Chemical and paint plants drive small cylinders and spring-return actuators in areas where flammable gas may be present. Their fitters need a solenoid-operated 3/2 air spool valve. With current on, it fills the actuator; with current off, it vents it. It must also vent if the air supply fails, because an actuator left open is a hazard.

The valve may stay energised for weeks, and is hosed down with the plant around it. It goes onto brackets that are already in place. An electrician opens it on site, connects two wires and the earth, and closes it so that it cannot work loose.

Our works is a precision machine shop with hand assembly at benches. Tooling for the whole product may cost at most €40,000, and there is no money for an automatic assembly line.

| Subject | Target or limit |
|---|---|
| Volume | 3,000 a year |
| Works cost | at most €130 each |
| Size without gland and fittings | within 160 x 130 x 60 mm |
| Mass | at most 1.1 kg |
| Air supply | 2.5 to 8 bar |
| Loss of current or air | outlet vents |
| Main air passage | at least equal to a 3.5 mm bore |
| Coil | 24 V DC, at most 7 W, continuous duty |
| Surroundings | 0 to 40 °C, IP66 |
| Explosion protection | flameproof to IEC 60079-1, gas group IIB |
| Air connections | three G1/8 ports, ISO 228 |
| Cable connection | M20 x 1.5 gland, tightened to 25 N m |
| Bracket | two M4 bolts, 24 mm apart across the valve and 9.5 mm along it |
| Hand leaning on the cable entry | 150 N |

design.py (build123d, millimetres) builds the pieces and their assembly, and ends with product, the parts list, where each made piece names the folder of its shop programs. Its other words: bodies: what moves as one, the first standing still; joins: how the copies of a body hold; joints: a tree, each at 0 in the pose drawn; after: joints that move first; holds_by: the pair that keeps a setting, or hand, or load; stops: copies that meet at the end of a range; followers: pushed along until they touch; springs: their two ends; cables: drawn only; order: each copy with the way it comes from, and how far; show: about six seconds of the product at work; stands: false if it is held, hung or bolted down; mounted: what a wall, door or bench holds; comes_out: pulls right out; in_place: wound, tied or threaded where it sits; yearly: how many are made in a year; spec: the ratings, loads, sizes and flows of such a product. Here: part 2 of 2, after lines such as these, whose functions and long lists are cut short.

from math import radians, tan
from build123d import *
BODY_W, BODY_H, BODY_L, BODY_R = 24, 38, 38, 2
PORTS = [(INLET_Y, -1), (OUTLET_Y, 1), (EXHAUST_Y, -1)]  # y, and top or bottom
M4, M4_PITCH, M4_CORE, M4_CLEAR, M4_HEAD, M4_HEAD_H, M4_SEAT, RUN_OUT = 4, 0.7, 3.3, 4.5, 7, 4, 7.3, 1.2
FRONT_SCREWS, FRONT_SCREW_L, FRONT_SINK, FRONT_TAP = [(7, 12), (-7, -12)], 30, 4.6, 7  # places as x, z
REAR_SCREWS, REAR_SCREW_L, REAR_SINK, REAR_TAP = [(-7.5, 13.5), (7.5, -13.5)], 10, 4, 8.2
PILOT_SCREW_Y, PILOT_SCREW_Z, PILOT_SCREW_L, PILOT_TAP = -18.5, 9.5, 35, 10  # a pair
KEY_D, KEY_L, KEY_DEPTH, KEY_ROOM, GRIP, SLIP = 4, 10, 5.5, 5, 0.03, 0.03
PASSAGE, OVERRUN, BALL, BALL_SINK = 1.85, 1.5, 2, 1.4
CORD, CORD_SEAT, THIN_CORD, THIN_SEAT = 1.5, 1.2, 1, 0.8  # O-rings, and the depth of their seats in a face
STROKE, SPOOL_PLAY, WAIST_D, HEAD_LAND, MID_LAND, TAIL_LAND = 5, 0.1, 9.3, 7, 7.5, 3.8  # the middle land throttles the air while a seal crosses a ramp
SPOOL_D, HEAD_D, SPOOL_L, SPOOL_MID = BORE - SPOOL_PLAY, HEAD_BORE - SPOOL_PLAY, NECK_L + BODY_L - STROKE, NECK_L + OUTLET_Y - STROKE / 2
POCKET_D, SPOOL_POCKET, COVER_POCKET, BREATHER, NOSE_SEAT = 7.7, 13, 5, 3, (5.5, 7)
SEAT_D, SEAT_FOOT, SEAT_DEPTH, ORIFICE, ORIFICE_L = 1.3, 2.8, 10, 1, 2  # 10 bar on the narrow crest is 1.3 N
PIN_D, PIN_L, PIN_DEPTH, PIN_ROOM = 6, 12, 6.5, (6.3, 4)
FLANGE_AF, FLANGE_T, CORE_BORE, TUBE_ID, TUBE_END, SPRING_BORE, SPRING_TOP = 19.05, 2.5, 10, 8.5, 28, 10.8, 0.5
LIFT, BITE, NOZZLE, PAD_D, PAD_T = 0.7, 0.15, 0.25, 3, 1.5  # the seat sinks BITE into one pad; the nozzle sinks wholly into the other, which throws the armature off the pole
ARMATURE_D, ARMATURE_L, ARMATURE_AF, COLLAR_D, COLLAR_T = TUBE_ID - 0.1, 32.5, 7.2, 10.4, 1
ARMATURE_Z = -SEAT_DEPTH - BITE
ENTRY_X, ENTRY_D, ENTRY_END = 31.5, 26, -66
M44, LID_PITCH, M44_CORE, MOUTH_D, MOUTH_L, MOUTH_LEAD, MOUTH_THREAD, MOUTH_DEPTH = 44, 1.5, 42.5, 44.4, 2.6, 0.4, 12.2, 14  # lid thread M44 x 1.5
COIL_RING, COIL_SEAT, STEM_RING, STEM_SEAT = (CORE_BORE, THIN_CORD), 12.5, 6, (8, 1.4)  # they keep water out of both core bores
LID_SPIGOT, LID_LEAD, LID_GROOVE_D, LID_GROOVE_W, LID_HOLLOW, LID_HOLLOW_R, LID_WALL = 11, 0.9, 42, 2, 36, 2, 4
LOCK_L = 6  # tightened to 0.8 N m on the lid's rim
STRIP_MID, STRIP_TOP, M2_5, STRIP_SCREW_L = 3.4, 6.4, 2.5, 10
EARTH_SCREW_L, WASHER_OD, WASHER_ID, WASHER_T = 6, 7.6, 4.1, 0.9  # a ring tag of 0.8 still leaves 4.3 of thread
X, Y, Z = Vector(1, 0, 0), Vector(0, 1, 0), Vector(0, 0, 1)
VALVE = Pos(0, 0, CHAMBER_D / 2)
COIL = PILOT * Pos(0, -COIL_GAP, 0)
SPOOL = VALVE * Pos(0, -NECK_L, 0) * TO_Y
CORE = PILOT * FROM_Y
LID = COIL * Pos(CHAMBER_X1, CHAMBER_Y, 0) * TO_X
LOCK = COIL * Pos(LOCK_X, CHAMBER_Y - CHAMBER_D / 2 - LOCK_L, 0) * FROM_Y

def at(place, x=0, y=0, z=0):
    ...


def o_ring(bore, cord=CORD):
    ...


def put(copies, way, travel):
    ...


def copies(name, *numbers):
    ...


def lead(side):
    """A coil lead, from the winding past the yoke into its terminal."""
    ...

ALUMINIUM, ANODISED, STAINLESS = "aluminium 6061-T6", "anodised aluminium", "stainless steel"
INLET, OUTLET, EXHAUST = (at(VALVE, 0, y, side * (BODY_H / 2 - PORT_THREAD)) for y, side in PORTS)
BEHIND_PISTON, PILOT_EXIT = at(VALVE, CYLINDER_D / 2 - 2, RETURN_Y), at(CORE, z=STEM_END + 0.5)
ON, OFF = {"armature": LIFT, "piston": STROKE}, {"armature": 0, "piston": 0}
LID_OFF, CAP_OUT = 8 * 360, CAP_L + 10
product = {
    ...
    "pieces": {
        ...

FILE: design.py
        "Coil O-ring": o_ring(*COIL_RING), "Stem O-ring": o_ring(STEM_RING, THIN_CORD), "Lid O-ring": o_ring(LID_GROOVE_D),

        **{name: {"bought": size, "material": "stainless steel 304", "finish": STAINLESS} for name, size in {
            "Spring cover screw": f"ISO4762 M4x{REAR_SCREW_L}", "Piston cover screw": f"ISO4762 M4x{FRONT_SCREW_L}",
            "Pilot cover screw": f"ISO4762 M4x{PILOT_SCREW_L}", "Lock screw": f"ISO4026 M4x{LOCK_L}",
            "Earth screw": f"ISO7045 M4x{EARTH_SCREW_L}", "Earth washer": "spring lock washer M4, DIN 127 B, 4.1 x 7.6 x 0.9",
            "Terminal fixing screw": f"ISO7045 M2.5x{STRIP_SCREW_L}", "Ball plug": f"BALL {BALL}",
            "Dowel": f"ISO2338 {PIN_D}x{PIN_L}", "Locating pin": f"ISO2338 {KEY_D}x{KEY_L}"}.items()},
    },
    "bodies": {
        "frame": ["Valve body-1"],
        "spool": ["Spool-1", "Spool head seal-1", *copies("Spool seal", 1, 2), "Spool tail seal-1"],
        "piston": ["Pilot piston-1", "Lip seal-1"],
        "armature": ["Armature-1", *copies("Seal pad", 1, 2)],
        "lid": ["Lid-1", "Lid O-ring-1"],
        "lock screw": ["Lock screw-1"],
        **{f"cap {n}": [f"Dust cap-{n}"] for n in (1, 2, 3)},
    },
    "joins": [
        # the mouth of each drilling is also staked over its ball
        ["Ball plug-1", "Valve body-1", "press"], ["Ball plug-2", "Pilot cover-1", "press"],
        *[[copy, "Pilot cover-1", "press"] for copy in ("Pilot seat-1", "Dowel-1", "Dowel-2")],
        *[[copy, "Piston cover-1", "press"] for copy in copies("Locating pin", 1, 2, 3)], ["Exhaust filter-1", "Fixed pole-1", "press"],
        ["Fixed pole-1", "Core tube-1", "weld"],  # a square butt, by laser, all round and through the wall
        ["Retainer-1", "Fixed pole-1", "glue"], ["Core tube-1", "Pilot cover-1", "glue"],  # low-strength thread locker; the cover screws have it too
        ["Seal pad-1", "Armature-1", "overmould"], ["Seal pad-2", "Armature-1", "overmould"],
        ["Winding-1", "Bobbin-1", "linked"], *[["Potting resin-1", copy, "glue"] for copy in ("Coil housing-1", "Yoke-1", "Bobbin-1")],
    ],
    "joints": [
        {"name": "armature", "type": "slide", "on": "frame", "moves": "armature", "at": at(CORE), "axis": [0, -1, 0], "range": [0, LIFT]},
        {"name": "piston", "type": "slide", "on": "frame", "moves": "piston", "at": at(VALVE), "axis": [0, 1, 0], "range": [0, STROKE], "holds_by": "load"},
        {"name": "spool", "type": "slide", "on": "frame", "moves": "spool", "at": at(VALVE), "axis": [0, 1, 0], "range": [0, STROKE]},
        {"name": "lock screw", "type": "screw", "on": "frame", "moves": "lock screw", "at": at(LOCK), "axis": [0, -1, 0], "pitch": M4_PITCH, "range": [0, 3600],
         "comes_out": True},
        {"name": "lid", "type": "screw", "on": "frame", "moves": "lid", "at": at(LID), "axis": [1, 0, 0], "pitch": LID_PITCH, "range": [0, LID_OFF],
         "after": {"lock screw": 360}, "comes_out": True, "holds_by": ["Lock screw-1", "Lid-1"]},
        *[{"name": f"cap {n}", "type": "slide", "on": "frame", "moves": f"cap {n}", "at": at(VALVE, 0, y), "axis": [0, 0, side], "range": [0, CAP_OUT],
           "comes_out": True, "holds_by": [f"Dust cap-{n}", "Valve body-1"]}
          for n, (y, side) in enumerate(PORTS, 1)],
    ],
    "followers": [{"joint": "spool", "between": ["Spool-1", "Pilot piston-1"], "toward": -1}],
    "stops": [
        {"joint": "armature", "at": 0, "between": ["Seal pad-1", "Pilot seat-1"]},
        {"joint": "armature", "at": LIFT, "between": ["Armature-1", "Fixed pole-1"]},
        {"joint": "piston", "at": 0, "between": ["Pilot piston-1", "Piston cover-1"]},
        {"joint": "spool", "at": STROKE, "between": ["Spool-1", "Spring cover-1"]},
    ],
    "springs": [
        {"copy": "Return spring-1", "from": ["spool", at(SPOOL, z=SPOOL_L - SPOOL_POCKET)], "to": ["frame", at(VALVE, 0, BODY_L + COVER_POCKET)]},
        {"copy": "Armature spring-1", "from": ["armature", at(CORE, z=ARMATURE_Z + COLLAR_T)], "to": ["frame", at(CORE, z=SPRING_TOP)]},
    ],
    "cables": [lead(1), lead(-1)],

    "order": [
        {"put": ["Valve body-1"]},
        put(["Ball plug-1"], X, 5),
        {"group": "spool", "steps": [{"put": ["Spool-1"]}, put(["Spool seal-1"], Y, 22), put(["Spool seal-2"], Y, 18), put(["Spool tail seal-1"], Y, 5),
                                     put(["Spool head seal-1"], -Y, 6)]},
        put(["Cover seal-1"], -Y, 5), put(["@spool"], -Y, 40), put(["Return spring-1"], Y, 28),
        {"group": "spring cover", "steps": [{"put": ["Spring cover-1"]}, put(["Gasket-1"], -Y, 5)]},
        put(["@spring cover"], Y, 10), put(copies("Spring cover screw", 1, 2), Y, 15),
        {"group": "piston", "steps": [{"put": ["Pilot piston-1"]}, put(["Lip seal-1"], -Y, 10)]},
        {"group": "piston cover", "steps": [{"put": ["Piston cover-1"]}, put(["Locating pin-1"], Y, 8), put(copies("Locating pin", 2, 3), X, 8),
                                            put(["@piston"], Y, 30), put(["Passage O-ring-1"], Y, 5), put(["Silencer-1", "Silencer disc-1"], Z, 10)]},
        put(["@piston cover"], -Y, 15), put(copies("Piston cover screw", 1, 2), -Y, 35), put(copies("Passage O-ring", 2, 3), X, 5),
        {"group": "armature", "steps": [{"put": ["Armature-1"]}, put(["Seal pad-1"], Y, 5), put(["Seal pad-2"], -Y, 5), put(["Armature spring-1"], -Y, 35)]},
        {"group": "core", "steps": [{"put": ["Core tube-1"]}, put(["Fixed pole-1"], -Y, 10), put(["Exhaust filter-1"], -Y, 5), put(["@armature"], Y, 35)]},
        {"group": "pilot", "steps": [{"put": ["Pilot cover-1"]}, put(["Ball plug-2"], -Z, 5), put(["Pilot seat-1"], -Y, 18), put(["Tube O-ring-1"], -Y, 5),
                                     put(["@core"], -Y, 14), put(copies("Dowel", 1, 2), -Y, 10)]},
        put(["@pilot"], X, 10), put(copies("Pilot cover screw", 1, 2), X, 45),
        {"group": "bobbin", "steps": [{"put": ["Bobbin-1"]}, {"put": ["Winding-1"], "in_place": "wound"}]},
        {"group": "magnet", "steps": [{"put": ["Yoke-1"]}, put(["@bobbin"], -X, 25)]},
        {"group": "coil", "steps": [{"put": ["Coil housing-1"]}, put(["@magnet"], X, 75), {"put": ["Potting resin-1"], "in_place": "poured"},
                                    put(["Earth washer-1"], X, 40), put(["Earth screw-1"], X, 45), put(["Earth washer-2"], -Z, 25), put(["Earth screw-2"], -Z, 25),
                                    put(["Terminal housing-1", "Terminal tubes-1", "Terminal screws-1"], X, 30), put(copies("Terminal fixing screw", 1, 2), X, 30)]},
        put(["Coil O-ring-1"], -Y, 46), put(["@coil"], -Y, 50), put(["Stem O-ring-1"], -Y, 10), put(["Retainer-1"], -Y, 15),
        {"group": "lid", "steps": [{"put": ["Lid-1"]}, put(["Lid O-ring-1"], -X, 12)]},
        put(["@lid"], X, 20), put(["Lock screw-1"], -Y, 10),
        put(["Dust cap-2"], Z, 8), put(copies("Dust cap", 1, 3), -Z, 8),
    ],
    "show": [
        {"move": {"cap 1": CAP_OUT, "cap 2": CAP_OUT, "cap 3": CAP_OUT, "lock screw": 360}, "seconds": 0.6},
        {"move": {"lid": LID_OFF}, "seconds": 1.2}, {"move": {"lid": 0}, "seconds": 1.2}, {"move": {"lock screw": 0}, "seconds": 0.3},
        {"move": {"armature": LIFT}, "seconds": 0.4}, {"move": {"piston": STROKE}, "seconds": 1},
        {"move": {"armature": 0}, "seconds": 0.4}, {"move": {"piston": 0}, "seconds": 1},
    ],
    "stands": False, "mounted": ["Valve body-1"],
    "spec": {
        "size": [116, 145, 50], "grams": 920, "volts": 24, "watts": 5.4, "ip": 66,  # IP66 with the fitter's gland; the fuse is in the supply
        "mates": [["Valve body-1", "G1/8"], ["Coil housing-1", "M20x1.5"]],
        "loads": [{"in": copy, "bar": 10} for copy in ("Valve body-1", "Piston cover-1", "Pilot cover-1", "Core tube-1")]
        + [{"on": "Coil housing-1", "newtons": 200, "way": list(-Z), "at": at(COIL, ENTRY_X, ENTRY_END)}],  # a hand that leans on the cable entry
        "work": [{"drive": "piston", "by": "fluid", "out": "spool", "travel": STROKE, "rated": 63}],  # at 2 bar, the least working pressure
        "flows": [  # at the spool the way is a ring 0.6 wide, with more section than a bore of 4
            {"of": "air", "bar": 10, "in": INLET, "out": OUTLET, "open": ON, "shut": OFF, "bore": 4},
            {"of": "air", "bar": 10, "in": OUTLET, "out": EXHAUST, "open": OFF, "shut": ON, "bore": 4},
            {"of": "air", "bar": 10, "in": INLET, "out": BEHIND_PISTON, "open": ON, "shut": OFF, "bore": ORIFICE},
            {"of": "air", "bar": 10, "in": BEHIND_PISTON, "out": PILOT_EXIT, "open": OFF, "shut": ON, "bore": ORIFICE},
        ],
    },
}
